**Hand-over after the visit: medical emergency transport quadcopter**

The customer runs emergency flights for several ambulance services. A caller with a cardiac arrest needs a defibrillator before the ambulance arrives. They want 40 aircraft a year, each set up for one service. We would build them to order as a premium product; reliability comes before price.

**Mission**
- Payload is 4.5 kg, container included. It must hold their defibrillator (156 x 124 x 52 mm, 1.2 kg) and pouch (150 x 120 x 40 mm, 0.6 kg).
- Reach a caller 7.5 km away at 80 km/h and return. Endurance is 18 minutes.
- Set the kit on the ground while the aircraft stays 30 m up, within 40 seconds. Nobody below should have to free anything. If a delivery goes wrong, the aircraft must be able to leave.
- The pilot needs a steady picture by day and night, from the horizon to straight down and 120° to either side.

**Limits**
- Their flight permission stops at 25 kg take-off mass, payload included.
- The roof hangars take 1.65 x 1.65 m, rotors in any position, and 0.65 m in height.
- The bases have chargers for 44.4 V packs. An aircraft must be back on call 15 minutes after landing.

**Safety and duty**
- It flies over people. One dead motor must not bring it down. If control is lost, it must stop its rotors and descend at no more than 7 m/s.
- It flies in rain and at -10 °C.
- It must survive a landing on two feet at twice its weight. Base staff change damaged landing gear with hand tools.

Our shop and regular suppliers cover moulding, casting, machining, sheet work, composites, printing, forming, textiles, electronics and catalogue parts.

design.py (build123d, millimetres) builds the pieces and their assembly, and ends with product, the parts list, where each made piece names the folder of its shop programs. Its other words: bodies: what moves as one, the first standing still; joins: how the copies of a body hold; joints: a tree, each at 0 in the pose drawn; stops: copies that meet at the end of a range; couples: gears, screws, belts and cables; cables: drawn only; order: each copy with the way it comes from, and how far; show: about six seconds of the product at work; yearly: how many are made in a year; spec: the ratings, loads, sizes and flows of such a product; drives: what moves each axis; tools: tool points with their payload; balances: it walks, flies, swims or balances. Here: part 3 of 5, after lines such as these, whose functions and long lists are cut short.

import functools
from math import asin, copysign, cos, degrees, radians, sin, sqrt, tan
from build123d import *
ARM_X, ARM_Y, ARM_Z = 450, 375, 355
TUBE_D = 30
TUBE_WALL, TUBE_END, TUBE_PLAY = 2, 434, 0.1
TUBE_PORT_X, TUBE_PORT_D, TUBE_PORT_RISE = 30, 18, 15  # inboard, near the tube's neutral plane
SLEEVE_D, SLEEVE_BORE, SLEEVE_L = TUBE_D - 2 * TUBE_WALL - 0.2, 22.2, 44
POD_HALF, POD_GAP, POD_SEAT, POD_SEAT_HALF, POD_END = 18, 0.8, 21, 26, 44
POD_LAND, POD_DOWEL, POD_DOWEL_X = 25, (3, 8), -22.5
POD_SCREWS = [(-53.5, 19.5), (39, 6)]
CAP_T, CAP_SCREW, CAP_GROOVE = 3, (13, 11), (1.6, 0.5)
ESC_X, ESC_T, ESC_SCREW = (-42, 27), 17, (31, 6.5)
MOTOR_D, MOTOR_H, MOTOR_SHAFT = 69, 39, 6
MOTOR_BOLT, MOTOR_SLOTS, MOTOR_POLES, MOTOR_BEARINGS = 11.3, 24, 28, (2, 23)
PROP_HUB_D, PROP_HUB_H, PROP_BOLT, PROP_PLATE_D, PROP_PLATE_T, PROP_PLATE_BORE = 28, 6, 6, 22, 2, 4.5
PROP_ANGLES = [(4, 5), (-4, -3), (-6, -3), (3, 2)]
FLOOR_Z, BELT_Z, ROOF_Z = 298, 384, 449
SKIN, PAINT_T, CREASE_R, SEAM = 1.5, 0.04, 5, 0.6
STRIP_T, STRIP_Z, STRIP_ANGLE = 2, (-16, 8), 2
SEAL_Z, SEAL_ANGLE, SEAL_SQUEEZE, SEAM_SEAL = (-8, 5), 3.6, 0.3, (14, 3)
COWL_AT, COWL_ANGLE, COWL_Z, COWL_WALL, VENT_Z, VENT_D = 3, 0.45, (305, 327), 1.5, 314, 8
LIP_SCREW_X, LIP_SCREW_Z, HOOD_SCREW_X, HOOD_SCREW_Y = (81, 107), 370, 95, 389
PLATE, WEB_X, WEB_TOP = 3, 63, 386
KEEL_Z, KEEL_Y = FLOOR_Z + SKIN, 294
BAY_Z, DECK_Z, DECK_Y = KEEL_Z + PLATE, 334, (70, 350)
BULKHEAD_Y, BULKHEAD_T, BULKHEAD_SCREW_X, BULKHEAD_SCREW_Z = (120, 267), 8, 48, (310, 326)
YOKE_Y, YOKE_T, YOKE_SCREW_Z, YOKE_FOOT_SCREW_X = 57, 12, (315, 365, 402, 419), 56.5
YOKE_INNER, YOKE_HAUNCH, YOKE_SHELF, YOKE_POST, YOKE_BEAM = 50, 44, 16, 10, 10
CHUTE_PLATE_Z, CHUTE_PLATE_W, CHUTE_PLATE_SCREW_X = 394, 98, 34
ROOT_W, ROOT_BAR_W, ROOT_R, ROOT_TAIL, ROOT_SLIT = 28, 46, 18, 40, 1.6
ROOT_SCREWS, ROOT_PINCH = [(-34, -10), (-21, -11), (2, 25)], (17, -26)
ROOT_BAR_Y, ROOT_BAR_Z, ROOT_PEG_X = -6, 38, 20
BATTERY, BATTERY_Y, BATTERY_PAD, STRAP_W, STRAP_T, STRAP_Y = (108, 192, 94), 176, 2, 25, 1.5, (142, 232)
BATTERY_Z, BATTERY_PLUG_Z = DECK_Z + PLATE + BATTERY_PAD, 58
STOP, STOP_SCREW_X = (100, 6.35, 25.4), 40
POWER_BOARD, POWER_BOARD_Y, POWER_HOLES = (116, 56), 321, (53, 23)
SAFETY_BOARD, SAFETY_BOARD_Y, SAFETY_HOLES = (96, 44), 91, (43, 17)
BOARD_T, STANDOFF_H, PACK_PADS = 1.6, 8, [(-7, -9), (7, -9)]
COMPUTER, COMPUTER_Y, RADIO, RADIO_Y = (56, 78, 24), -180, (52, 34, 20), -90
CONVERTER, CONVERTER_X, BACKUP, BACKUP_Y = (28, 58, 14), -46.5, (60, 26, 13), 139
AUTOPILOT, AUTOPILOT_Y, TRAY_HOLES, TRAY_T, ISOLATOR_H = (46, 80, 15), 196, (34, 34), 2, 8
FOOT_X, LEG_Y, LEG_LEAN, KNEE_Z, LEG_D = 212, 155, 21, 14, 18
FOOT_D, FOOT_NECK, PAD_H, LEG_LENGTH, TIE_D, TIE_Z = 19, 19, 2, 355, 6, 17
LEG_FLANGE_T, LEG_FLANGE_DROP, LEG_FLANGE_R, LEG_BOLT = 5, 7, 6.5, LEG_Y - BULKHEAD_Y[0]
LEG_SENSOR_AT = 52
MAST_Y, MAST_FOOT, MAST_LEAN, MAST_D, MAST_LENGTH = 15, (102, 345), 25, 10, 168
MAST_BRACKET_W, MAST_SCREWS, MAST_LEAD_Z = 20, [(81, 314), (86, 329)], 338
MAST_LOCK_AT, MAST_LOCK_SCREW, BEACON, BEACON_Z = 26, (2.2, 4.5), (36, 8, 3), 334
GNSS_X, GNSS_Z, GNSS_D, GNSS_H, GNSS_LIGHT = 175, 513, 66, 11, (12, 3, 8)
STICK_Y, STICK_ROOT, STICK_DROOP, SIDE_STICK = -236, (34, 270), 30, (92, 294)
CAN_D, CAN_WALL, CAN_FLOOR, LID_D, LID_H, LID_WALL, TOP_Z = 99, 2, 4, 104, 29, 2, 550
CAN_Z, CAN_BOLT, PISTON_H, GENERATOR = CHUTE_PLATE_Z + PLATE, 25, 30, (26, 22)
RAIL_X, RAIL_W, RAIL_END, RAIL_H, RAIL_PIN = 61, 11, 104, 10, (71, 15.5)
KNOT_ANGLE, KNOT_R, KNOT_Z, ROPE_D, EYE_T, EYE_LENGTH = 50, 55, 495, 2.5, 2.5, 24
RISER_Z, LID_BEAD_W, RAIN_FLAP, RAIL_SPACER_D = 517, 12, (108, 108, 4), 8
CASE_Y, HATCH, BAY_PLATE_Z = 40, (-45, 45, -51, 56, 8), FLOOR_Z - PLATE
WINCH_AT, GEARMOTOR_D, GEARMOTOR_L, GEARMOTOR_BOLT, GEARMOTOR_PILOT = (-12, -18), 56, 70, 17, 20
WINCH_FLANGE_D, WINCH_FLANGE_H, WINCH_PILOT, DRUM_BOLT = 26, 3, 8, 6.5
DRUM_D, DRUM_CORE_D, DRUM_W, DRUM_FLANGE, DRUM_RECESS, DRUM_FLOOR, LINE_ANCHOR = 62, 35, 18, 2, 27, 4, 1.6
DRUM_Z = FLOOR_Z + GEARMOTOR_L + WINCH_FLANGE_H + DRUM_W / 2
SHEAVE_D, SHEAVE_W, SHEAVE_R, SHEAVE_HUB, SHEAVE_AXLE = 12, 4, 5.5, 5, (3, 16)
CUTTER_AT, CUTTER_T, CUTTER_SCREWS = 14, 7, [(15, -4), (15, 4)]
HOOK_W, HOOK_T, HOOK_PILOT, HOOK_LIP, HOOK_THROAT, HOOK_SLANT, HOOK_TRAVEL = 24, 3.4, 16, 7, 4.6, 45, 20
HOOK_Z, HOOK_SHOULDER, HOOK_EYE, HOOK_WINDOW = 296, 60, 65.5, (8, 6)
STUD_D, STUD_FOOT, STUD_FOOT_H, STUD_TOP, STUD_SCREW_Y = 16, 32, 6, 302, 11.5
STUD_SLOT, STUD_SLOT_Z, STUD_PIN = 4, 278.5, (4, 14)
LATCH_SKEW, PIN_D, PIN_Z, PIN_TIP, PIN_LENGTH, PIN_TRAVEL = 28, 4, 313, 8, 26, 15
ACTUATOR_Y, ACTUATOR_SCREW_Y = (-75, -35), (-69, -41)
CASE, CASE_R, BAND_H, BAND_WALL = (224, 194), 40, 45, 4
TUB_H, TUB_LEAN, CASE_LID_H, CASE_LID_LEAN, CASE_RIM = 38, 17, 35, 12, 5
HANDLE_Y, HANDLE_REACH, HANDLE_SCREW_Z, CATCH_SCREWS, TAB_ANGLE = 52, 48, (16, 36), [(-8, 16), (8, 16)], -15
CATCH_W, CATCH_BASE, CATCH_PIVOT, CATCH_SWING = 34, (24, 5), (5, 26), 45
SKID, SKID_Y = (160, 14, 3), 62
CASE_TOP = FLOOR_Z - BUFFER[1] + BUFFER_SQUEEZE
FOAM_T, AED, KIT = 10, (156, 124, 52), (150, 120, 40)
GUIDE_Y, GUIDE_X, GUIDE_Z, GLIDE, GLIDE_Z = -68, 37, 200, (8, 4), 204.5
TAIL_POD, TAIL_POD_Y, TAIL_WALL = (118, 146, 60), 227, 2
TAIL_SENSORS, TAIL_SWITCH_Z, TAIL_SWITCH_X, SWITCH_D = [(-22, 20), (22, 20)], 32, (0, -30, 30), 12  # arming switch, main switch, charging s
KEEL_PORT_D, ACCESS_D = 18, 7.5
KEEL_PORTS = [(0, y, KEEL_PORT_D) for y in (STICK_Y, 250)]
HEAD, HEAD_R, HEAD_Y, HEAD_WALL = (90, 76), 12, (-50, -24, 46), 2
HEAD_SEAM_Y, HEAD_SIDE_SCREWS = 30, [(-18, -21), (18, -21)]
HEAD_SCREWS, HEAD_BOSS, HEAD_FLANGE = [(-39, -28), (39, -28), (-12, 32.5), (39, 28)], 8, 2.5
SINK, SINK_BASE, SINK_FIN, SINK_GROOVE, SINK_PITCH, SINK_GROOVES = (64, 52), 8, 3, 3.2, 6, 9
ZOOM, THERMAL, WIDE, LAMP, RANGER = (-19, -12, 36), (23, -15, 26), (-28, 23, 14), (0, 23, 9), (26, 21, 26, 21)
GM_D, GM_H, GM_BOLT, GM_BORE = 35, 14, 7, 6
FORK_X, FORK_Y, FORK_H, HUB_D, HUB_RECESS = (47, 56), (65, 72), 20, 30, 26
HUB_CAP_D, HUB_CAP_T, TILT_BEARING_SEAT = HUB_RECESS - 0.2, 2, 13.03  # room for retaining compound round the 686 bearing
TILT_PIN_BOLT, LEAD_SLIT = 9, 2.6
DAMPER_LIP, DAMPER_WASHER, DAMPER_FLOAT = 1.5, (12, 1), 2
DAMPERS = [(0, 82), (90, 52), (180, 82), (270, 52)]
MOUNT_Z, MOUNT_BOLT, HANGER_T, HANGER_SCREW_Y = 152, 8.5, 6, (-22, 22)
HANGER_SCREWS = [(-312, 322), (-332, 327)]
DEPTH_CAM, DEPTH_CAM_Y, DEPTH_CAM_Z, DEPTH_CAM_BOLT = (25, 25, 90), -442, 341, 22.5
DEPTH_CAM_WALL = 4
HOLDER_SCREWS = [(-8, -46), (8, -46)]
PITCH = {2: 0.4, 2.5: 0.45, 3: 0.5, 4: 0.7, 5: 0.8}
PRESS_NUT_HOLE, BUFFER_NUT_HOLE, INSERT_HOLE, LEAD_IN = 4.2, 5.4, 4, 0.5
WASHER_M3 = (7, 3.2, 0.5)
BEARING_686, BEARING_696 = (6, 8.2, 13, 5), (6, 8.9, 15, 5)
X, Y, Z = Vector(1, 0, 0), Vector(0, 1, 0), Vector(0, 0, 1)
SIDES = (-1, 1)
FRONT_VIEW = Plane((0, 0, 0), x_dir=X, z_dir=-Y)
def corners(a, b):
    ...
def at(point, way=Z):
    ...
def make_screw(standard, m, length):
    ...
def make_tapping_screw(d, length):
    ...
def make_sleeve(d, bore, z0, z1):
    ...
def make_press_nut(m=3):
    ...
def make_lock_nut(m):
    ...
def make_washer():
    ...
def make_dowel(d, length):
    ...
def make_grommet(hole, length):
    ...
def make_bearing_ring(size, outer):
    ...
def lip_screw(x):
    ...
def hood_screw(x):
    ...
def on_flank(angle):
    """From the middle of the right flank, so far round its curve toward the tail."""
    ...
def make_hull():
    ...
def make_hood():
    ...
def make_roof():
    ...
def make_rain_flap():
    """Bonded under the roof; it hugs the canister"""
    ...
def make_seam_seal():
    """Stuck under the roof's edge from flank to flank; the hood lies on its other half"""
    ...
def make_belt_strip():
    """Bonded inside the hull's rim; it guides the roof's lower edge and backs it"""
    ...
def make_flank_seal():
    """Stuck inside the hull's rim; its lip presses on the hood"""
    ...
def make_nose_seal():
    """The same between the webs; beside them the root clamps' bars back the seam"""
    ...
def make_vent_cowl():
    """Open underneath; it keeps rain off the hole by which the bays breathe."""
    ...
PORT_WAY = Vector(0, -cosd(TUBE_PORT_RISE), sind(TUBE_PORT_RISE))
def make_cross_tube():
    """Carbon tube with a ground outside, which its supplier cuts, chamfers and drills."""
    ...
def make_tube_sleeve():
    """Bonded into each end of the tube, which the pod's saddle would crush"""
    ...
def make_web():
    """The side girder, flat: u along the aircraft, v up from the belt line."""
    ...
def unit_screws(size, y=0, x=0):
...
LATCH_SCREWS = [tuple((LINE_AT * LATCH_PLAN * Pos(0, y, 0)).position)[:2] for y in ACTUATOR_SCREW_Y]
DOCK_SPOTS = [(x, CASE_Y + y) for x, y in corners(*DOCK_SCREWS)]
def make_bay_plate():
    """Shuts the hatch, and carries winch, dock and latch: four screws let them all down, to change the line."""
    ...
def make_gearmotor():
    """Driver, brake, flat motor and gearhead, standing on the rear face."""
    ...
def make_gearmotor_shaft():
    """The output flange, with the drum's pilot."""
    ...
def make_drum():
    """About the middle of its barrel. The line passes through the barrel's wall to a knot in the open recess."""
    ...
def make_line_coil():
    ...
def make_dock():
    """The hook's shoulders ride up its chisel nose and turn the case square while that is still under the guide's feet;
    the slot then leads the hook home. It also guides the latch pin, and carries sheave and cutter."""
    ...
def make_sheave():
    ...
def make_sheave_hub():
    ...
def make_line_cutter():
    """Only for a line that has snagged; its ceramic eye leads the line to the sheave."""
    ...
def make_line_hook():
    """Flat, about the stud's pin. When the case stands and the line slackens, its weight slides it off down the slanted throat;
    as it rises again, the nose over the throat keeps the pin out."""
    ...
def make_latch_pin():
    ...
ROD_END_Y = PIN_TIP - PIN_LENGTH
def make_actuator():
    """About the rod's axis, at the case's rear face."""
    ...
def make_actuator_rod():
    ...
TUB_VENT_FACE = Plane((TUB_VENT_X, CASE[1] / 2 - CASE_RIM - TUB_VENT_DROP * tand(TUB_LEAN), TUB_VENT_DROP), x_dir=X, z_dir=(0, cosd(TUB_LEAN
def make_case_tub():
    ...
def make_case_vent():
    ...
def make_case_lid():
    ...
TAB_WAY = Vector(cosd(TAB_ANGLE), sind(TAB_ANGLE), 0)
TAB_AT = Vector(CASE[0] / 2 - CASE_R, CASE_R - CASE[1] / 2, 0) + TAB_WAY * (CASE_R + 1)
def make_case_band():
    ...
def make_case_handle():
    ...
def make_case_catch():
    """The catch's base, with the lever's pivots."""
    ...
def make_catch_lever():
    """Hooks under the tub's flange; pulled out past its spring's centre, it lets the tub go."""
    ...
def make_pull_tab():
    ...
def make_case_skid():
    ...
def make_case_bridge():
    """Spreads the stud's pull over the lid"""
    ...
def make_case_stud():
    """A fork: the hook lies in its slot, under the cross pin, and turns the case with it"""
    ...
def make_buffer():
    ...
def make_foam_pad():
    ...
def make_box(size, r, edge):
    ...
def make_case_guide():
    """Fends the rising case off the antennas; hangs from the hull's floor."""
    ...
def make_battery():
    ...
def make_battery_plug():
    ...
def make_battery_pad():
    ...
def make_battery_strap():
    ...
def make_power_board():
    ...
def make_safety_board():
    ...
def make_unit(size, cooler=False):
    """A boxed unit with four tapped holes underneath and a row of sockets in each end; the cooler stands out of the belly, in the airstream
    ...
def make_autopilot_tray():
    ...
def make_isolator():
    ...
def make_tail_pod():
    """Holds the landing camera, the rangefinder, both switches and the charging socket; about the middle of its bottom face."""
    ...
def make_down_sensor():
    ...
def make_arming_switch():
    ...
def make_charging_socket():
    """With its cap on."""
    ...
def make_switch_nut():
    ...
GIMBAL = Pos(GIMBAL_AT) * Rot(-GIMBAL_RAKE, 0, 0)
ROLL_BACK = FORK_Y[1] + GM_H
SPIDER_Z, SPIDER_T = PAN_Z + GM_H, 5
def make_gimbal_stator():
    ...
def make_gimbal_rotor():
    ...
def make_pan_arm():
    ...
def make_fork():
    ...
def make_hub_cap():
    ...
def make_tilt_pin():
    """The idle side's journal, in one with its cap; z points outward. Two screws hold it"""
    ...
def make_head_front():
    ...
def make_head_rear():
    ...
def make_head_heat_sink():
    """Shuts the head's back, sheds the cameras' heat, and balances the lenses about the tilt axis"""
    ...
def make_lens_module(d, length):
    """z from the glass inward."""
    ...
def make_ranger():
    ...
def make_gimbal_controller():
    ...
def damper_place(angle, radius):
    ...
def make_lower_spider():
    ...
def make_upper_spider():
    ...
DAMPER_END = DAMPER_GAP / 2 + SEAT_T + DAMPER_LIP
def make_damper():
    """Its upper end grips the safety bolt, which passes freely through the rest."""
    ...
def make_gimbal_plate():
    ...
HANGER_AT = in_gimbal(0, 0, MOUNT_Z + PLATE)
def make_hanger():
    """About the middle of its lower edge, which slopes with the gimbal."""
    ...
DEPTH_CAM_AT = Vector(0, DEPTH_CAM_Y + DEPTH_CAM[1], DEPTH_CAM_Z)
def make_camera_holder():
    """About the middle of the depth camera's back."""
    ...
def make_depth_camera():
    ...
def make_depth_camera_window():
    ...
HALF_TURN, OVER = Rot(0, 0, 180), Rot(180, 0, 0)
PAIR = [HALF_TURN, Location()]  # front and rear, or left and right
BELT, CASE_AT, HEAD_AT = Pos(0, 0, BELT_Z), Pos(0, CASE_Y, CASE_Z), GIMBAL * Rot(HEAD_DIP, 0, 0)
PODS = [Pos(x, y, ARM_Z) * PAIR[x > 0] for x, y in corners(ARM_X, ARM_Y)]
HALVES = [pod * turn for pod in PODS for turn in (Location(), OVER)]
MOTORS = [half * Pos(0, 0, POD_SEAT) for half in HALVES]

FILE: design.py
HUBS = [Pos(pod.position) * Rot(0, 0, angle) for pod, angles in zip(PODS, PROP_ANGLES) for angle in angles]
ROTORS = [hub * Rot(180 * (k % 2), 0, 0) * Pos(0, 0, POD_SEAT) for k, hub in enumerate(HUBS)]
PROPS = [hub * Pos(0, 0, -POD_SEAT - MOTOR_H - PROP_HUB_H if k % 2 else POD_SEAT + MOTOR_H) for k, hub in enumerate(HUBS)]
CCW, CW = [1, 2, 4, 7], [0, 3, 5, 6]
LEGS = [Pos(0, y, 0) * turn for turn in PAIR for y in (-LEG_Y, LEG_Y)]
SLANT = Pos(LEG_START) * Rot(0, -LEG_LEAN, 0)
LEG_SENSOR = LEGS[1] * SLANT * Pos(0, 0, LEG_SENSOR_AT - FOOT_NECK)
MASTS = [Pos(0, MAST_Y, 0) * turn for turn in PAIR]
DRUM_AT, GEARMOTOR_AT, LATCH_AT = Pos(*WINCH_AT, DRUM_Z), Pos(*WINCH_AT, FLOOR_Z), LINE_AT * LATCH_PLAN * Pos(0, 0, PIN_Z - FLOOR_Z)
TRAY_Z, TAIL_Z = BAY_Z + ISOLATOR_H, FLOOR_Z - TAIL_POD[2]
POWER_Z, SAFETY_Z = DECK_Z + STANDOFF_H, KEEL_Z + STANDOFF_H
CASE_SIDES = [CASE_AT * turn * Pos(CASE[0] / 2, 0, 0) for turn in PAIR]
CASE_FLOOR = SKIN - TUB_H
BRIDGE_Z = BAND_H + CASE_LID_H - SKIN - PLATE
PAN_MOTOR, ROLL_MOTOR, TILT_MOTOR = at((0, 0, SPIDER_Z), -Z), at((0, ROLL_BACK, 0), -Y), at((FORK_X[0] - GM_H, 0, 0), X)
GIMBAL_FACES = [GIMBAL * PAN_MOTOR * OVER, GIMBAL * PAN_MOTOR * Pos(0, 0, GM_H), GIMBAL * ROLL_MOTOR * OVER, GIMBAL * ROLL_MOTOR * Pos(0, 0, GM_H),
                HEAD_AT * TILT_MOTOR * OVER, GIMBAL * TILT_MOTOR * Pos(0, 0, GM_H)]
TUBES = [turn * Pos(0, ARM_Y, ARM_Z) for turn in PAIR]
EYES = [Plane((side * (RAIL_X - RAIL_W / 2), end * RAIL_PIN[0], ROOF_Z + RAIL_PIN[1]), x_dir=-end * Y, z_dir=-side * X).location for side, end in corners(1, 1)]
SINK_Y = HEAD_Y[2] - SINK_BASE
LIP_SEATS = [turn * at(*lip_screw(side * x)) for turn in PAIR for side in SIDES for x in LIP_SCREW_X]
HOOD_SEATS = [turn * at(*hood_screw(side * HOOD_SCREW_X)) * Pos(0, 0, PAINT_T) for turn in PAIR for side in SIDES]
GNSS_SEATS = [Pos(side * GNSS_X, MAST_Y, GNSS_Z) for side in SIDES]
DAMPER_SEATS = [GIMBAL * damper_place(*spot) for spot in DAMPERS]
TAIL_FACE = [at((x, TAIL_POD_Y + TAIL_POD[1] / 2, TAIL_Z + TAIL_SWITCH_Z), Y) for x in TAIL_SWITCH_X]
TILT_PIN_AT = GIMBAL * Plane((0.5 - FORK_X[1], 0, 0), x_dir=Z, z_dir=-X).location


def through_web(spots, inside=False, flange=0):
    """Screws along x at (y, z): left side first."""
    return [at((side * (WEB_X + (PLATE + flange) * (not inside)), y, z), X * (-side if inside else side)) for side in SIDES for y, z in spots]


def under_bay_plate(spots):
    return [at((x, y, BAY_PLATE_Z), -Z) for x, y in spots]


def screw_row(y):
    return both_ends([(y, z) for z in BULKHEAD_SCREW_Z])


def both_ends(spots):
    return [(end * y, z) for end in SIDES for y, z in spots]


def lens(spot, depth):
    return [HEAD_AT * at((spot[0], HEAD_Y[0] + depth, spot[1]), Y)]


places = {
    "Keel": [Pos(0, 0, KEEL_Z)],
    "Web": [Plane.YZ.offset(x).location * Pos(0, BELT_Z, 0) for x in (-WEB_X - PLATE, WEB_X)],
    "Deck": [turn * Pos(0, 0, DECK_Z) for turn in PAIR],
    "Bulkhead": [Pos(0, end * y, BAY_Z) for end in SIDES for y in BULKHEAD_Y],
    "Yoke": [Pos(0, end * YOKE_Y, BAY_Z) for end in SIDES],
    "Root clamp": [turn * Pos(WEB_X + PLATE, ARM_Y, ARM_Z) for turn in PAIR],
    "Root clamp mirrored": [turn * Pos(-WEB_X - PLATE, ARM_Y, ARM_Z) for turn in PAIR],
    "Cross tube": TUBES,
    "Tube grommet": [tube * at(X * (side * TUBE_PORT_X) + PORT_WAY * (TUBE_D / 2), PORT_WAY) for tube in TUBES for side in SIDES],
    "Keel grommet": [Pos(x, y, BAY_Z) for x, y, _ in KEEL_PORTS],
    "Tube sleeve": [at((side * (TUBE_END - SLEEVE_L / 2), end * ARM_Y, ARM_Z), -side * X) for end in SIDES for side in SIDES],
    "Keel screw": [at((x, y, KEEL_Z), -Z) for name in ("bulkheads", "computer", "radio", "converter", "backup") for x, y in KEEL_SCREWS[name]],
    "Short keel screw": [at((x, y, KEEL_Z), -Z) for x, y in KEEL_SCREWS["isolators"]],
    "Deck screw": [Pos(x, y, DECK_Z + PLATE) for x, y in KEEL_SCREWS["bulkheads"]],
    "Bulkhead screw": through_web(screw_row(BULKHEAD_Y[1])),
    "Yoke screw": through_web(both_ends([(YOKE_Y, z) for z in YOKE_SCREW_Z])),
    "Yoke foot screw": [at((x, y, KEEL_Z), -Z) for x, y in KEEL_SCREWS["yokes"]],
    "Root screw": through_web(both_ends([(ARM_Y + y, ARM_Z + z) for y, z in ROOT_SCREWS]), True),
    "Pinch screw": [Pos(x, y, ARM_Z + ROOT_R) for x, y in corners(WEB_X + PLATE + ROOT_PINCH[0], ARM_Y + ROOT_PINCH[1])],
    "Peg screw": [Pos(x, y, ARM_Z + ROOT_BAR_Z) for x, y in corners(WEB_X + PLATE + ROOT_PEG_X, ARM_Y)],
    "Keel nut": [Pos(x, y, BAY_Z) for x, y in NUT_SPOTS],
    "Buffer nut": [Pos(x, y, BAY_Z) for x, y in BUFFER_SPOTS], "Buffer": [at((x, y, FLOOR_Z), -Z) for x, y in BUFFER_SPOTS],
    "Rain flap": [Pos(0, 0, ROOF_Z - SKIN - RAIN_FLAP[2])],
    "Hull": [BELT], "Belt strip": [BELT * turn for turn in PAIR], "Roof": [BELT], "Hood": [BELT * turn for turn in PAIR],
    "Flank seal": [BELT * turn * on_flank(end * (STRIP_ANGLE + SEAL_ANGLE) / 2) for turn in PAIR for end in SIDES],
    "Nose seal": [BELT * turn for turn in PAIR], "Seam seal": [BELT * turn for turn in PAIR],
    "Vent cowl": [BELT * turn * on_flank(side * COWL_AT) for side, turn in zip(SIDES, PAIR)],
    "Lip washer": LIP_SEATS, "Lip screw": [seat * Pos(0, 0, WASHER_M3[2]) for seat in LIP_SEATS],
    "Hood washer": HOOD_SEATS, "Hood screw": [seat * Pos(0, 0, WASHER_M3[2]) for seat in HOOD_SEATS],
    "Leg block": [leg * Pos(LEG_BLOCK_AT) for leg in LEGS],
    "Leg nut": through_web(screw_row(LEG_Y + LEG_BOLT), True),
    "Leg screw": through_web(screw_row(LEG_Y + LEG_BOLT), flange=LEG_FLANGE_T),
    "Long leg screw": through_web(screw_row(BULKHEAD_Y[0]), flange=LEG_FLANGE_T),
    "Leg": [leg * SLANT for leg in LEGS], "Leg plug": [leg * SLANT * Pos(0, 0, LEG_LENGTH) for leg in LEGS],
    "Draw screw": [leg * at(LEG_SCREW_SEAT, LEG_WAY) for leg in LEGS],
    "Foot": [leg * Pos(FOOT_X, 0, PAD_H) for leg in LEGS],
    "Foot pad": [leg * Pos(FOOT_X, 0, PAD_H) for leg in LEGS],
    "Tie rod": [at((side * (FOOT_X - 1), 0, TIE_Z), Y) for side in SIDES],
    "Leg sensor holder": [LEG_SENSOR], "Height sensor": [LEG_SENSOR * Pos(21, 0, 0)],
    "Motor clamp": HALVES, "Pod dowel": [half * Pos(POD_DOWEL_X, 0, POD_SEAT - POD_DOWEL[1]) for half in HALVES],
    "Clamp screw": [half * Pos(x, -y, POD_HALF) for half in HALVES for x, y in POD_SCREWS],
    "Pod cap": [pod * Pos(POD_END, 0, 0) * Plane.YZ.location for pod in PODS],
    "Cap screw": [pod * at((POD_END + CAP_T, y, z), X) for pod in PODS for y, z in corners(*CAP_SCREW)],
    "ESC base": [half * Pos(0, POD_HALF, 0) for half in HALVES],
    "ESC heat sink": [half * Pos(0, POD_HALF, 0) for half in HALVES],
    "ESC screw": [half * at((ESC_SCREW[0], POD_HALF + ESC_T - 3, side * ESC_SCREW[1]), Y) for half in HALVES for side in SIDES],
    "Motor base": MOTORS, "Motor stator": MOTORS, "Motor magnet ring": ROTORS, "Motor bell": ROTORS,
    "Motor bearing": [motor * Pos(0, 0, z) for motor in MOTORS for z in MOTOR_BEARINGS],
    "Motor screw": [motor * at((x, y, -4), -Z) for motor in MOTORS for x, y in corners(MOTOR_BOLT, MOTOR_BOLT)],
    "Propeller CCW": [PROPS[k] for k in CCW], "Propeller CW": [PROPS[k] for k in CW],
    "Prop plate": [rotor * Pos(0, 0, MOTOR_H + PROP_HUB_H) for rotor in ROTORS],
    "Prop screw": [rotor * Pos(side * PROP_BOLT, 0, MOTOR_H + PROP_HUB_H + PROP_PLATE_T) for rotor in ROTORS for side in SIDES],
    "Mast bracket": [mast * Pos(MAST_BRACKET_AT) for mast in MASTS],
    "Mast nut": through_web([(MAST_Y, z) for _, z in MAST_SCREWS], True),
    "Lower mast screw": [mast * at((MAST_SCREWS[0][0], 0, MAST_SCREWS[0][1]), X) for mast in MASTS],
    "Upper mast screw": [mast * at((MAST_SCREWS[1][0], 0, MAST_SCREWS[1][1]), X) for mast in MASTS],
    "Mast": [mast * at(MAST_START, MAST_WAY) for mast in MASTS],
    "Antenna cup": [mast * Pos(GNSS_X, 0, GNSS_Z) for mast in MASTS],
    "Mast lock screw": [mast * at(MAST_LOCK + Y * (end * (MAST_D / 2 + MAST_LOCK_SCREW[1])), Y * end) for mast in MASTS for end in SIDES],
    "Beacon": [mast * BEACON_AT.location for mast in MASTS],
    "GNSS antenna": GNSS_SEATS, "GNSS radome": GNSS_SEATS, "GNSS light": GNSS_SEATS,
    "Stick bracket": [Pos(0, STICK_Y, FLOOR_Z)],
    "Stick antenna": [*[Pos(0, STICK_Y, 0) * turn * at((STICK_ROOT[0], 0, STICK_ROOT[1]), STICK_WAY) for turn in PAIR],
                      *[mast * at((SIDE_STICK[0], 0, SIDE_STICK[1]), X) for mast in MASTS]],
    "Belly screw": [at((x, y, FLOOR_Z - 4), -Z) for x, y in NUT_SPOTS],
    "Parachute plate": [Pos(0, 0, CHUTE_PLATE_Z)],
    "Parachute plate screw": [at((x, y, CHUTE_PLATE_Z - YOKE_SHELF), -Z) for x, y in corners(CHUTE_PLATE_SCREW_X, YOKE_Y)],
    "Parachute plate nut": [Pos(x, y, CAN_Z) for x, y in corners(CHUTE_PLATE_SCREW_X, YOKE_Y)],
    "Canister nut": [at((x, y, CHUTE_PLATE_Z), -Z) for x, y in corners(CAN_BOLT, CAN_BOLT)],
    "Canister": [Pos(0, 0, CAN_Z)], "Canister lid": [Pos(0, 0, CAN_Z + CAN_H)],
    "Canister screw": [Pos(x, y, CAN_Z + CAN_FLOOR) for x, y in corners(CAN_BOLT, CAN_BOLT)],
    "Gas generator": [Pos(0, 0, CAN_Z + CAN_FLOOR)],
    "Generator screw": [at((side * 8, 0, CAN_Z), -Z) for side in SIDES],
    "Piston": [Pos(0, 0, CAN_Z + CAN_FLOOR)], "Canopy": [Pos(0, 0, CAN_Z + CAN_FLOOR + PISTON_H)], "Riser ring": [Pos(0, 0, STOW_Z)],
    "Bridle rail": [Pos(side * RAIL_X, 0, ROOF_Z) for side in SIDES],
    "Rail spacer": [Pos(x, y, ROOF_Z - SKIN) for x, y in corners(RAIL_X, YOKE_Y)],
    "Rail screw": [Pos(x, y, ROOF_Z + RAIL_H) for x, y in corners(RAIL_X, YOKE_Y)],
    "Bridle screw": [eye * Pos(0, 0, -RAIL_W) * OVER for eye in EYES], "Bridle eye": EYES, "Bridle nut": [eye * Pos(0, 0, EYE_T) for eye in EYES],
    "Bay plate": [Pos(0, 0, BAY_PLATE_Z)], "Bay nut": [Pos(x, y, BAY_Z) for x, y in BAY_SCREWS], "Bay screw": under_bay_plate(BAY_SCREWS),
    "Winch gearmotor": [GEARMOTOR_AT], "Winch shaft": [GEARMOTOR_AT], "Gearmotor screw": under_bay_plate(WINCH_SCREWS),
    "Drum": [DRUM_AT], "Line coil": [DRUM_AT], "Drum screw": [DRUM_AT * Pos(x, y, DRUM_FLOOR - DRUM_W / 2) for x, y in corners(DRUM_BOLT, DRUM_BOLT)],
    "Dock": [LINE_AT], "Dock screw": under_bay_plate(DOCK_SPOTS),
    "Sheave": [LINE_AT * SHEAVE_AT], "Sheave hub": [LINE_AT * SHEAVE_AT], "Sheave axle": [LINE_AT * SHEAVE_AT * Pos(0, 0, -SHEAVE_AXLE[1] / 2)],
    "Line cutter": [LINE_AT * CUTTER_FACE], "Cutter screw": [LINE_AT * CUTTER_FACE * Pos(x, y, CUTTER_T) for x, y in CUTTER_SCREWS],
    "Latch actuator": [LATCH_AT * Pos(0, ACTUATOR_Y[0], 0)], "Latch screw": under_bay_plate(LATCH_SCREWS),
    "Latch rod": [LATCH_AT * at((0, ROD_END_Y, 0), Y)], "Latch pin": [LATCH_AT * at((0, ROD_END_Y, 0), Y)],
    "Line hook": [Pos(0, CASE_Y + HOOK_T / 2, HOOK_Z) * FRONT_VIEW.location],
    "Case band": [CASE_AT], "Case tub": [CASE_AT * OVER], "Case lid": [CASE_AT * Pos(0, 0, BAND_H)],
    "Case bridge": [CASE_AT * Pos(0, 0, BRIDGE_Z)], "Case stud": [Pos(0, CASE_Y, CASE_TOP)],
    "Stud pin": [at((0, CASE_Y - STUD_PIN[1] / 2, HOOK_Z), Y)], "Stud screw": [CASE_AT * at((0, end * STUD_SCREW_Y, BRIDGE_Z), -Z) for end in SIDES],

    "Case handle": CASE_SIDES, "Case catch": CASE_SIDES, "Catch lever": CASE_SIDES, "Case vent": [CASE_AT * OVER * TUB_VENT_FACE.location],
    "Handle screw": [side * at((-BAND_WALL, end * HANDLE_Y, z), -X) for side in CASE_SIDES for end in SIDES for z in HANDLE_SCREW_Z],
    "Catch insert": [side * at((0, y, z), X) for side in CASE_SIDES for y, z in CATCH_SCREWS],
    "Catch screw": [side * at((CATCH_BASE[1], y, z), X) for side in CASE_SIDES for y, z in CATCH_SCREWS],
    "Pull tab": [CASE_AT * Plane(TAB_AT, x_dir=Z.cross(TAB_WAY), z_dir=TAB_WAY).location],
    "Case skid": [CASE_AT * Pos(0, end * SKID_Y, -TUB_H - SKID[2]) for end in SIDES],
    "Foam pad": [CASE_AT * Pos(0, 0, z) for z in (CASE_FLOOR, BRIDGE_Z - FOAM_T)],
    "Defibrillator": [CASE_AT * Pos(0, 0, CASE_FLOOR + FOAM_T)], "Medical kit": [CASE_AT * Pos(0, 0, CASE_FLOOR + FOAM_T + AED[2])],
    "Case guide": [Pos(0, GUIDE_Y, FLOOR_Z)], "Glide": [at((side * GUIDE_X, GUIDE_Y + 4, GLIDE_Z), Y) for side in SIDES],
    "Glide screw": [at((side * GUIDE_X, GUIDE_Y - 7, GLIDE_Z), -Y) for side in SIDES],
    "Battery": [turn * Pos(0, BATTERY_Y, BATTERY_Z) for turn in PAIR],
    "Battery plug": [turn * Pos(0, BATTERY_Y + BATTERY[1] / 2, BATTERY_Z + BATTERY_PLUG_Z) for turn in PAIR],
    "Battery pad": [turn * Pos(0, BATTERY_Y, DECK_Z + PLATE) for turn in PAIR],
    "Battery stop": [turn * Pos(0, y, DECK_Z + PLATE + STOP[2] / 2) for turn in PAIR for y in STOP_Y],
    "Stop screw": [turn * at((side * STOP_SCREW_X, y, DECK_Z), -Z) for turn in PAIR for y in STOP_Y for side in SIDES],
    "Battery strap": [turn * Pos(0, y, DECK_Z) for turn in PAIR for y in STRAP_Y],
    "Power board": [turn * Pos(0, POWER_BOARD_Y, POWER_Z) for turn in PAIR], "Safety board": [Pos(0, SAFETY_BOARD_Y, SAFETY_Z)],
    "Standoff": [*[turn * at((x, y, DECK_Z), Z) for turn in PAIR for x, y in POWER_POSTS], *[Pos(x, y, KEEL_Z) for x, y in SAFETY_POSTS]],
    "Board screw": [*[turn * Pos(x, y, POWER_Z + BOARD_T) for turn in PAIR for x, y in POWER_POSTS], *[Pos(x, y, SAFETY_Z + BOARD_T) for x, y in SAFETY_POSTS]],
    "Mission computer": [Pos(0, COMPUTER_Y, BAY_Z)], "Radio": [Pos(0, RADIO_Y, BAY_Z)],
    "Gimbal converter": [Pos(CONVERTER_X, COMPUTER_Y, BAY_Z)], "Backup pack": [Pos(0, BACKUP_Y, BAY_Z)],
    "Isolator": [Pos(x, y, BAY_Z) for x, y in KEEL_SCREWS["isolators"]],
    "Autopilot tray": [Pos(0, AUTOPILOT_Y, TRAY_Z)], "Autopilot": [Pos(0, AUTOPILOT_Y, TRAY_Z + TRAY_T)],
    "Tray screw": [Pos(x, y, TRAY_Z + TRAY_T) for x, y in KEEL_SCREWS["isolators"]],
    "Autopilot screw": [at((x, y, TRAY_Z), -Z) for x, y in unit_screws(AUTOPILOT, AUTOPILOT_Y)],
    "Tail pod": [Pos(0, TAIL_POD_Y, TAIL_Z)],
    "Landing camera": [Pos(TAIL_SENSORS[0][0], TAIL_POD_Y + TAIL_SENSORS[0][1], TAIL_Z + TAIL_WALL)],
    "Rangefinder": [Pos(TAIL_SENSORS[1][0], TAIL_POD_Y + TAIL_SENSORS[1][1], TAIL_Z + TAIL_WALL)],
    "Arming switch": TAIL_FACE[:1], "Main switch": TAIL_FACE[1:2], "Charging socket": TAIL_FACE[2:],
    "Switch nut": [seat * Pos(0, 0, -TAIL_WALL) * OVER for seat in TAIL_FACE],
    "Hanger": [Pos(side * (WEB_X - HANGER_T / 2), 0, 0) * Pos(HANGER_AT) for side in SIDES],
    "Hanger screw": through_web(HANGER_SCREWS),
    "Gimbal plate": [GIMBAL * Pos(0, 0, MOUNT_Z)],
    "Gimbal plate screw": [GIMBAL * at((side * (WEB_X - HANGER_T / 2), y, MOUNT_Z), -Z) for side in SIDES for y in HANGER_SCREW_Y],
    "Upper spider": [GIMBAL], "Lower spider": [GIMBAL], "Damper": DAMPER_SEATS,
    "Damper washer": [*[seat * Pos(0, 0, DAMPER_END) for seat in DAMPER_SEATS], *[seat * OVER * Pos(0, 0, DAMPER_END + DAMPER_FLOAT) for seat in DAMPER_SEATS]],
    "Damper bolt": [seat * Pos(0, 0, DAMPER_END + DAMPER_WASHER[1]) for seat in DAMPER_SEATS],
    "Damper nut": [seat * OVER * Pos(0, 0, DAMPER_END + DAMPER_FLOAT + DAMPER_WASHER[1]) for seat in DAMPER_SEATS],
    "Spider screw": [GIMBAL * Pos(x, y, MOUNT_Z + PLATE) for x, y in corners(MOUNT_BOLT, MOUNT_BOLT)],
    "Gimbal stator": [GIMBAL * PAN_MOTOR, GIMBAL * ROLL_MOTOR, HEAD_AT * TILT_MOTOR],
    "Gimbal rotor": [GIMBAL * PAN_MOTOR, GIMBAL * ROLL_MOTOR, GIMBAL * TILT_MOTOR],
    "Gimbal screw": [face * Pos(x, y, 2.5) for face in GIMBAL_FACES for x, y in corners(GM_BOLT, GM_BOLT)],
    "Pan arm": [GIMBAL], "Fork": [GIMBAL],
    "Hub cap": [GIMBAL * at((FORK_X[1] - 0.5, 0, 0), X)], "Tilt pin": [TILT_PIN_AT],
    "Tilt pin screw": [TILT_PIN_AT * Pos(end * TILT_PIN_BOLT, 0, HUB_CAP_T) for end in SIDES],
    "Tilt bearing outer": [GIMBAL * at((-HEAD[0] / 2, 0, 0), X)], "Tilt bearing inner": [GIMBAL * at((-HEAD[0] / 2, 0, 0), X)],
    "Head front": [HEAD_AT], "Head rear": [HEAD_AT],
    "Head screw": [HEAD_AT * at((x, HEAD_Y[1] + HEAD_FLANGE, z), Y) for x, z in HEAD_SCREWS],
    "Head side screw": [HEAD_AT * at((side * (HEAD[0] / 2 - 2), y, z), X * side) for side in SIDES for y, z in HEAD_SIDE_SCREWS],
    "Zoom camera": lens(ZOOM, 5), "Thermal camera": lens(THERMAL, 8), "Wide camera": lens(WIDE, 2), "Infrared lamp": lens(LAMP, 1),
    "Laser ranger": [HEAD_AT * Pos(RANGER[0], HEAD_Y[0], RANGER[1]) * Rot(-90, 0, 0)],
    "Head heat sink": [HEAD_AT * Pos(0, SINK_Y, 0) * Rot(-90, 0, 0)], "Gimbal controller": [HEAD_AT * Pos(0, SINK_Y, 0) * Rot(90, 0, 0)],
    "Camera holder": [Pos(DEPTH_CAM_AT)], "Depth camera": [Pos(DEPTH_CAM_AT)], "Depth camera window": [Pos(DEPTH_CAM_AT)],
    "Holder screw": [GIMBAL * at((x, y, MOUNT_Z), -Z) for x, y in HOLDER_SCREWS],
    "Depth camera screw": [at(DEPTH_CAM_AT + Vector(0, DEPTH_CAM_WALL, side * DEPTH_CAM_BOLT), Y) for side in SIDES],
}

# Machine screws have a nylon locking patch, since liquid threadlocker would craze the shell; the bridle's and the dampers' have nylon-insert nuts.
SCREWS = {
    "Keel screw": ("ISO10642", 3, 10), "Short keel screw": ("ISO10642", 3, 6), "Deck screw": ("ISO10642", 3, 10), "Bulkhead screw": ("ISO7380", 3, 10),
    "Yoke screw": ("ISO7380", 4, 10), "Root screw": ("ISO7380", 4, 10), "Pinch screw": ("ISO4762", 4, 30), "Peg screw": ("ISO7380", 4, 25), "Lip screw": ("ISO7380", 3, 8),
    "Hood screw": ("ISO7380", 3, 8), "Leg screw": ("ISO7380", 3, 10), "Long leg screw": ("ISO7380", 3, 14), "Draw screw": ("ISO4762", 4, 16),
    "Clamp screw": ("ISO4762", 4, 25), "Cap screw": ("ISO7380", 3, 8),
    "ESC screw": ("ISO4762", 3, 20), "Motor screw": ("ISO7380", 4, 10), "Prop screw": ("ISO7380", 3, 14), "Lower mast screw": ("ISO4762", 3, 20),
    "Upper mast screw": ("ISO4762", 3, 25), "Belly screw": ("ISO4762", 3, 12), "Parachute plate screw": ("ISO4762", 3, 25), "Canister screw": ("ISO4762", 3, 10),
    "Generator screw": ("ISO7380", 3, 10), "Rail screw": ("ISO4762", 5, 20), "Bridle screw": ("ISO4762", 5, 20),
    "Bay screw": ("ISO7380", 4, 12), "Gearmotor screw": ("ISO7380", 3, 8), "Latch screw": ("ISO7380", 3, 8), "Drum screw": ("ISO7380", 3, 10),
    "Stud screw": ("ISO7380", 4, 10), "Catch screw": ("ISO4762", 3, 8), "Glide screw": ("ISO7380", 3, 14), "Board screw": ("ISO7380", 3, 6),
    "Tray screw": ("ISO7380", 3, 5), "Autopilot screw": ("ISO7380", 3, 8), "Hanger screw": ("ISO7380", 3, 8), "Gimbal plate screw": ("ISO4762", 3, 10),
    "Gimbal screw": ("ISO7380", 2.5, 6), "Damper bolt": ("ISO7380", 3, 35), "Stop screw": ("ISO7380", 3, 10),
    "Yoke foot screw": ("ISO10642", 3, 8), "Depth camera screw": ("ISO4762", 3, 8),
}
TAPPING_SCREWS = {"Handle screw": (2.9, 13), "Spider screw": (2.9, 13), "Holder screw": (2.9, 9.5), "Dock screw": (2.9, 13), "Cutter screw": (2.9, 13),
                  "Head screw": (2.2, 9.5), "Head side screw": (2.2, 4.5), "Tilt pin screw": (2.2, 6.5), "Mast lock screw": MAST_LOCK_SCREW}


def copies(name, shape=None):
    if shape is None:
        shape = make_screw(*SCREWS[name]) if name in SCREWS else make_tapping_screw(*TAPPING_SCREWS[name])
    return [place * shape for place in places[name]]


if __name__ == "__main__":
    assembly = Compound(children=[
        *copies("Keel", make_keel()),  # Keel
        *copies("Web", make_web()),  # Web
        *copies("Deck", make_deck()),  # Deck
        *copies("Bulkhead", make_bulkhead()),  # Bulkhead
        *copies("Yoke", make_yoke()),  # Yoke
        *copies("Root clamp", make_root_clamp()),  # Root clamp
        *copies("Root clamp mirrored", make_root_clamp_mirrored()),  # Root clamp mirrored
        *copies("Cross tube", make_cross_tube()),  # Cross tube
        *copies("Tube grommet", make_grommet(TUBE_PORT_D, 6.5)),  # Tube grommet
        *copies("Keel grommet", make_grommet(KEEL_PORT_D, PLATE + SKIN)),  # Keel grommet
        *copies("Tube sleeve", make_tube_sleeve()),  # Tube sleeve
        *copies("Keel screw"),  # Keel screw
        *copies("Short keel screw"),  # Short keel screw
        *copies("Deck screw"),  # Deck screw
        *copies("Bulkhead screw"),  # Bulkhead screw
        *copies("Yoke screw"),  # Yoke screw
        *copies("Yoke foot screw"),  # Yoke foot screw
        *copies("Root screw"),  # Root screw
        *copies("Pinch screw"),  # Pinch screw
        *copies("Peg screw"),  # Peg screw
        *copies("Keel nut", make_press_nut()),  # Keel nut
        *copies("Buffer nut", make_press_nut(4)),  # Buffer nut
        *copies("Buffer", make_buffer()),  # Buffer
        *copies("Rain flap", make_rain_flap()),  # Rain flap
        *copies("Hull", make_hull()),  # Hull
        *copies("Belt strip", make_belt_strip()),  # Belt strip
        *copies("Roof", make_roof()),  # Roof
        *copies("Hood", make_hood()),  # Hood
        *copies("Flank seal", make_flank_seal()),  # Flank seal
        *copies("Nose seal", make_nose_seal()),  # Nose seal
        *copies("Seam seal", make_seam_seal()),  # Seam seal
        *copies("Vent cowl", make_vent_cowl()),  # Vent cowl
        *copies("Lip washer", make_washer()),  # Lip washer
        *copies("Hood washer", make_washer()),  # Hood washer
        *copies("Lip screw"),  # Lip screw
        *copies("Hood screw"),  # Hood screw
        *copies("Leg block", make_leg_block()),  # Leg block
        *copies("Leg nut", make_press_nut()),  # Leg nut
        *copies("Leg screw"),  # Leg screw
        *copies("Long leg screw"),  # Long leg screw
        *copies("Leg", make_leg()),  # Leg
        *copies("Leg plug", make_leg_plug()),  # Leg plug
        *copies("Draw screw"),  # Draw screw
        *copies("Foot", make_foot()),  # Foot
        *copies("Foot pad", make_sleeve(FOOT_D - 1, 0, -PAD_H, 0)),  # Foot pad
        *copies("Tie rod", make_tie_rod()),  # Tie rod
        *copies("Leg sensor holder", make_leg_sensor_holder()),  # Leg sensor holder
        *copies("Height sensor", make_height_sensor()),  # Height sensor
        *copies("Motor clamp", make_motor_clamp()),  # Motor clamp
        *copies("Pod dowel", make_dowel(*POD_DOWEL)),  # Pod dowel
        *copies("Clamp screw"),  # Clamp screw
        *copies("Pod cap", make_pod_cap()),  # Pod cap
        *copies("Cap screw"),  # Cap screw
        *copies("ESC base", make_esc_base()),  # ESC base
        *copies("ESC heat sink", make_esc_heat_sink()),  # ESC heat sink
        *copies("ESC screw"),  # ESC screw
        *copies("Motor base", make_motor_base()),  # Motor base
        *copies("Motor stator", make_motor_stator()),  # Motor stator
        *copies("Motor magnet ring", make_motor_magnet_ring()),  # Motor magnet ring
        *copies("Motor bell", make_motor_bell()),  # Motor bell
        *copies("Motor bearing", make_motor_bearing()),  # Motor bearing
        *copies("Motor screw"),  # Motor screw
        *copies("Propeller CCW", make_propeller_ccw()),  # Propeller CCW
        *copies("Propeller CW", make_propeller_cw()),  # Propeller CW
        *copies("Prop plate", make_prop_plate()),  # Prop plate
        *copies("Prop screw"),  # Prop screw
        *copies("Mast bracket", make_mast_bracket()),  # Mast bracket
        *copies("Mast nut", make_press_nut()),  # Mast nut
        *copies("Lower mast screw"),  # Lower mast screw
        *copies("Upper mast screw"),  # Upper mast screw
        *copies("Mast", make_mast()),  # Mast
        *copies("Mast lock screw"),  # Mast lock screw
        *copies("Beacon", make_beacon()),  # Beacon
        *copies("Antenna cup", make_antenna_cup()),  # Antenna cup
        *copies("GNSS antenna", make_gnss_antenna()),  # GNSS antenna
        *copies("GNSS radome", make_gnss_radome()),  # GNSS radome
        *copies("GNSS light", make_gnss_light()),  # GNSS light
        *copies("Stick bracket", make_stick_bracket()),  # Stick bracket
        *copies("Stick antenna", make_stick_antenna()),  # Stick antenna
        *copies("Belly screw"),  # Belly screw
        *copies("Parachute plate", make_parachute_plate()),  # Parachute plate
        *copies("Parachute plate screw"),  # Parachute plate screw
        *copies("Parachute plate nut", make_press_nut()),  # Parachute plate nut
        *copies("Canister nut", make_press_nut()),  # Canister nut
        *copies("Canister", make_canister()),  # Canister
        *copies("Canister lid", make_canister_lid()),  # Canister lid
        *copies("Canister screw"),  # Canister screw
        *copies("Gas generator", make_gas_generator()),  # Gas generator
        *copies("Generator screw"),  # Generator screw
        *copies("Piston", make_piston()),  # Piston
        *copies("Canopy", make_canopy()),  # Canopy
        *copies("Riser ring", make_riser_ring()),  # Riser ring
        *copies("Bridle rail", make_bridle_rail()),  # Bridle rail
        *copies("Rail spacer", make_sleeve(RAIL_SPACER_D, 5.3, 0, SKIN)),  # Rail spacer
        *copies("Rail screw"),  # Rail screw
        *copies("Bridle screw"),  # Bridle screw
        *copies("Bridle eye", make_bridle_eye()),  # Bridle eye
        *copies("Bridle nut", make_lock_nut(5)),  # Bridle nut
        *copies("Bay plate", make_bay_plate()),  # Bay plate
        *copies("Bay nut", make_press_nut(4)),  # Bay nut
        *copies("Bay screw"),  # Bay screw
        *copies("Winch gearmotor", make_gearmotor()),  # Winch gearmotor
        *copies("Winch shaft", make_gearmotor_shaft()),  # Winch shaft
        *copies("Gearmotor screw"),  # Gearmotor screw
        *copies("Drum", make_drum()),  # Drum
        *copies("Line coil", make_line_coil()),  # Line coil
        *copies("Drum screw"),  # Drum screw
        *copies("Dock", make_dock()),  # Dock
        *copies("Dock screw"),  # Dock screw
        *copies("Sheave", make_sheave()),  # Sheave
        *copies("Sheave hub", make_sheave_hub()),  # Sheave hub
        *copies("Sheave axle", make_dowel(*SHEAVE_AXLE)),  # Sheave axle
        *copies("Line cutter", make_line_cutter()),  # Line cutter
        *copies("Cutter screw"),  # Cutter screw
        *copies("Latch actuator", make_actuator()),  # Latch actuator
        *copies("Latch screw"),  # Latch screw
        *copies("Latch rod", make_actuator_rod()),  # Latch rod
        *copies("Latch pin", make_latch_pin()),  # Latch pin
        *copies("Line hook", make_line_hook()),  # Line hook
        *copies("Case band", make_case_band()),  # Case band
        *copies("Case tub", make_case_tub()),  # Case tub
        *copies("Case vent", make_case_vent()),  # Case vent
        *copies("Case lid", make_case_lid()),  # Case lid
        *copies("Case bridge", make_case_bridge()),  # Case bridge
        *copies("Case stud", make_case_stud()),  # Case stud
        *copies("Stud pin", make_dowel(*STUD_PIN)),  # Stud pin
        *copies("Stud screw"),  # Stud screw
        *copies("Case handle", make_case_handle()),  # Case handle
        *copies("Case catch", make_case_catch()),  # Case catch
        *copies("Catch lever", make_catch_lever()),  # Catch lever
        *copies("Handle screw"),  # Handle screw
        *copies("Catch insert", make_sleeve(INSERT_HOLE, 3, -4, 0)),  # Catch insert
        *copies("Catch screw"),  # Catch screw
        *copies("Pull tab", make_pull_tab()),  # Pull tab
        *copies("Case skid", make_case_skid()),  # Case skid
        *copies("Foam pad", make_foam_pad()),  # Foam pad
        *copies("Defibrillator", make_box(AED, 22, 8)),  # Defibrillator
        *copies("Medical kit", make_box(KIT, 18, 6)),  # Medical kit
        *copies("Case guide", make_case_guide()),  # Case guide
        *copies("Glide", make_sleeve(GLIDE[0], 3, 0, GLIDE[1])),  # Glide
        *copies("Glide screw"),  # Glide screw
        *copies("Battery", make_battery()),  # Battery
        *copies("Battery plug", make_battery_plug()),  # Battery plug
        *copies("Battery pad", make_battery_pad()),  # Battery pad
        *copies("Battery stop", make_battery_stop()),  # Battery stop
        *copies("Stop screw"),  # Stop screw
        *copies("Battery strap", make_battery_strap()),  # Battery strap
        *copies("Power board", make_power_board()),  # Power board
        *copies("Safety board", make_safety_board()),  # Safety board
        *copies("Standoff", make_sleeve(PRESS_NUT_HOLE, 3, 0, STANDOFF_H)),  # Standoff
        *copies("Board screw"),  # Board screw
        *copies("Mission computer", make_unit(COMPUTER, cooler=True)),  # Mission computer
        *copies("Radio", make_unit(RADIO)),  # Radio
        *copies("Gimbal converter", make_unit(CONVERTER)),  # Gimbal converter
        *copies("Backup pack", make_unit(BACKUP)),  # Backup pack
        *copies("Isolator", make_isolator()),  # Isolator
        *copies("Autopilot tray", make_autopilot_tray()),  # Autopilot tray
        *copies("Autopilot", make_unit(AUTOPILOT)),  # Autopilot
        *copies("Tray screw"),  # Tray screw
        *copies("Autopilot screw"),  # Autopilot screw
        *copies("Tail pod", make_tail_pod()),  # Tail pod
        *copies("Landing camera", make_down_sensor()),  # Landing camera
        *copies("Rangefinder", make_down_sensor()),  # Rangefinder
        *copies("Arming switch", make_arming_switch()),  # Arming switch
        *copies("Main switch", make_arming_switch()),  # Main switch
        *copies("Charging socket", make_charging_socket()),  # Charging socket
        *copies("Switch nut", make_switch_nut()),  # Switch nut
        *copies("Hanger", make_hanger()),  # Hanger
        *copies("Hanger screw"),  # Hanger screw
        *copies("Gimbal plate", make_gimbal_plate()),  # Gimbal plate
        *copies("Gimbal plate screw"),  # Gimbal plate screw
        *copies("Upper spider", make_upper_spider()),  # Upper spider
        *copies("Lower spider", make_lower_spider()),  # Lower spider
        *copies("Damper", make_damper()),  # Damper
        *copies("Damper washer", make_sleeve(DAMPER_WASHER[0], 3.2, 0, DAMPER_WASHER[1])),  # Damper washer
        *copies("Damper bolt"),  # Damper bolt
        *copies("Damper nut", make_lock_nut(3)),  # Damper nut
        *copies("Spider screw"),  # Spider screw
        *copies("Gimbal stator", make_gimbal_stator()),  # Gimbal stator
        *copies("Gimbal rotor", make_gimbal_rotor()),  # Gimbal rotor
        *copies("Gimbal screw"),  # Gimbal screw
        *copies("Pan arm", make_pan_arm()),  # Pan arm
        *copies("Fork", make_fork()),  # Fork
        *copies("Hub cap", make_hub_cap()),  # Hub cap
        *copies("Tilt pin", make_tilt_pin()),  # Tilt pin
        *copies("Tilt pin screw"),  # Tilt pin screw
        *copies("Tilt bearing outer", make_bearing_ring(BEARING_686, True)),  # Tilt bearing outer
        *copies("Tilt bearing inner", make_bearing_ring(BEARING_686, False)),  # Tilt bearing inner
        *copies("Head front", make_head_front()),  # Head front
        *copies("Head rear", make_head_rear()),  # Head rear
        *copies("Head screw"),  # Head screw
        *copies("Head side screw"),  # Head side screw
        *copies("Zoom camera", make_lens_module(ZOOM[2], 70)),  # Zoom camera
        *copies("Thermal camera", make_lens_module(THERMAL[2], 17)),  # Thermal camera
        *copies("Wide camera", make_lens_module(WIDE[2], 20)),  # Wide camera
        *copies("Infrared lamp", make_lens_module(LAMP[2], 16)),  # Infrared lamp
        *copies("Laser ranger", make_ranger()),  # Laser ranger
        *copies("Head heat sink", make_head_heat_sink()),  # Head heat sink
        *copies("Gimbal controller", make_gimbal_controller()),  # Gimbal controller
        *copies("Camera holder", make_camera_holder()),  # Camera holder
        *copies("Depth camera", make_depth_camera()),  # Depth camera
        *copies("Depth camera window", make_depth_camera_window()),  # Depth camera window
        *copies("Holder screw"),  # Holder screw
        *copies("Depth camera screw"),  # Depth camera screw
    ])


# ---------------------------------------------------------------- pieces

def made(name, material, finish, **more):
    return {name: {"folder": name.lower().replace(" ", "_"), "material": material, "finish": finish, **more}}


def bought(name, sold_as, finish, material, grams, **more):
    return {name: {"bought": sold_as, "finish": finish, "material": material, "grams": grams, **more}}


def tapped(m, depth, spots, way=Z):
    return [{"male": False, "d": m, "pitch": PITCH[m], "from": list(p), "to": list(Vector(p) + way * depth)} for p in spots]


def on_level(spots, z=0):
    return [(x, y, z) for x, y in spots]


ALUMINIUM, LAMINATE = "aluminium 6061-T6", "phenolic laminate"
CARBON, BLACK, GREY, YELLOW, WHITE, SILVER = "#26272a plastic", "#18181a plastic", "#3c3e42 paint", "#e6d23c paint", "#e4e4e6 plastic", "aluminium"
ANODISED = "#1b1b1d anodised"
MOTOR = "brushless outrunner motor 6013, 170 KV, 12S, 28 A, 1600 W peak, sealed bearings"
ESC = "motor controller 12S 60 A with CAN and a wired stop input, potted, on bullet and bus plugs"
GIMBAL_MOTOR = "hollow-shaft gimbal servo motor 35 x 14 with bearings, magnetic encoder and CAN driver, 12 V 1.5 A"
GEARMOTOR = "flat servo actuator 56 x 70, 48 V 100 W, with 10:1 planetary gearhead, driver, encoder and power-off brake"
ACTUATOR = "micro linear actuator 12 V 0.2 A, 15 mm, 45 N, self-locking, with position sensor"
SHEAVE, CATCH = "V-groove pulley 3 x 12 x 4 on a ball bearing", "over-centre spring catch 34 mm"
CANOPY = "packed toroidal rescue canopy 4.7 m2, drag coefficient 2.2, with lines, and riser sewn to a 10 kN ring"
LIP_SEAL = "self-adhesive EPDM lip seal 13 x 2"
SWITCH_THREAD = [{"male": True, "d": SWITCH_D, "pitch": 0.75, "from": [0, 0, 0], "to": [0, 0, -14]}]
GNSS = "multi-band GNSS receiver puck with compass, CAN, 5 V 0.2 A"
DEPTH_CAMERA = "stereo depth camera 90 x 25 x 25, USB 5 V 0.7 A"

pieces = {}
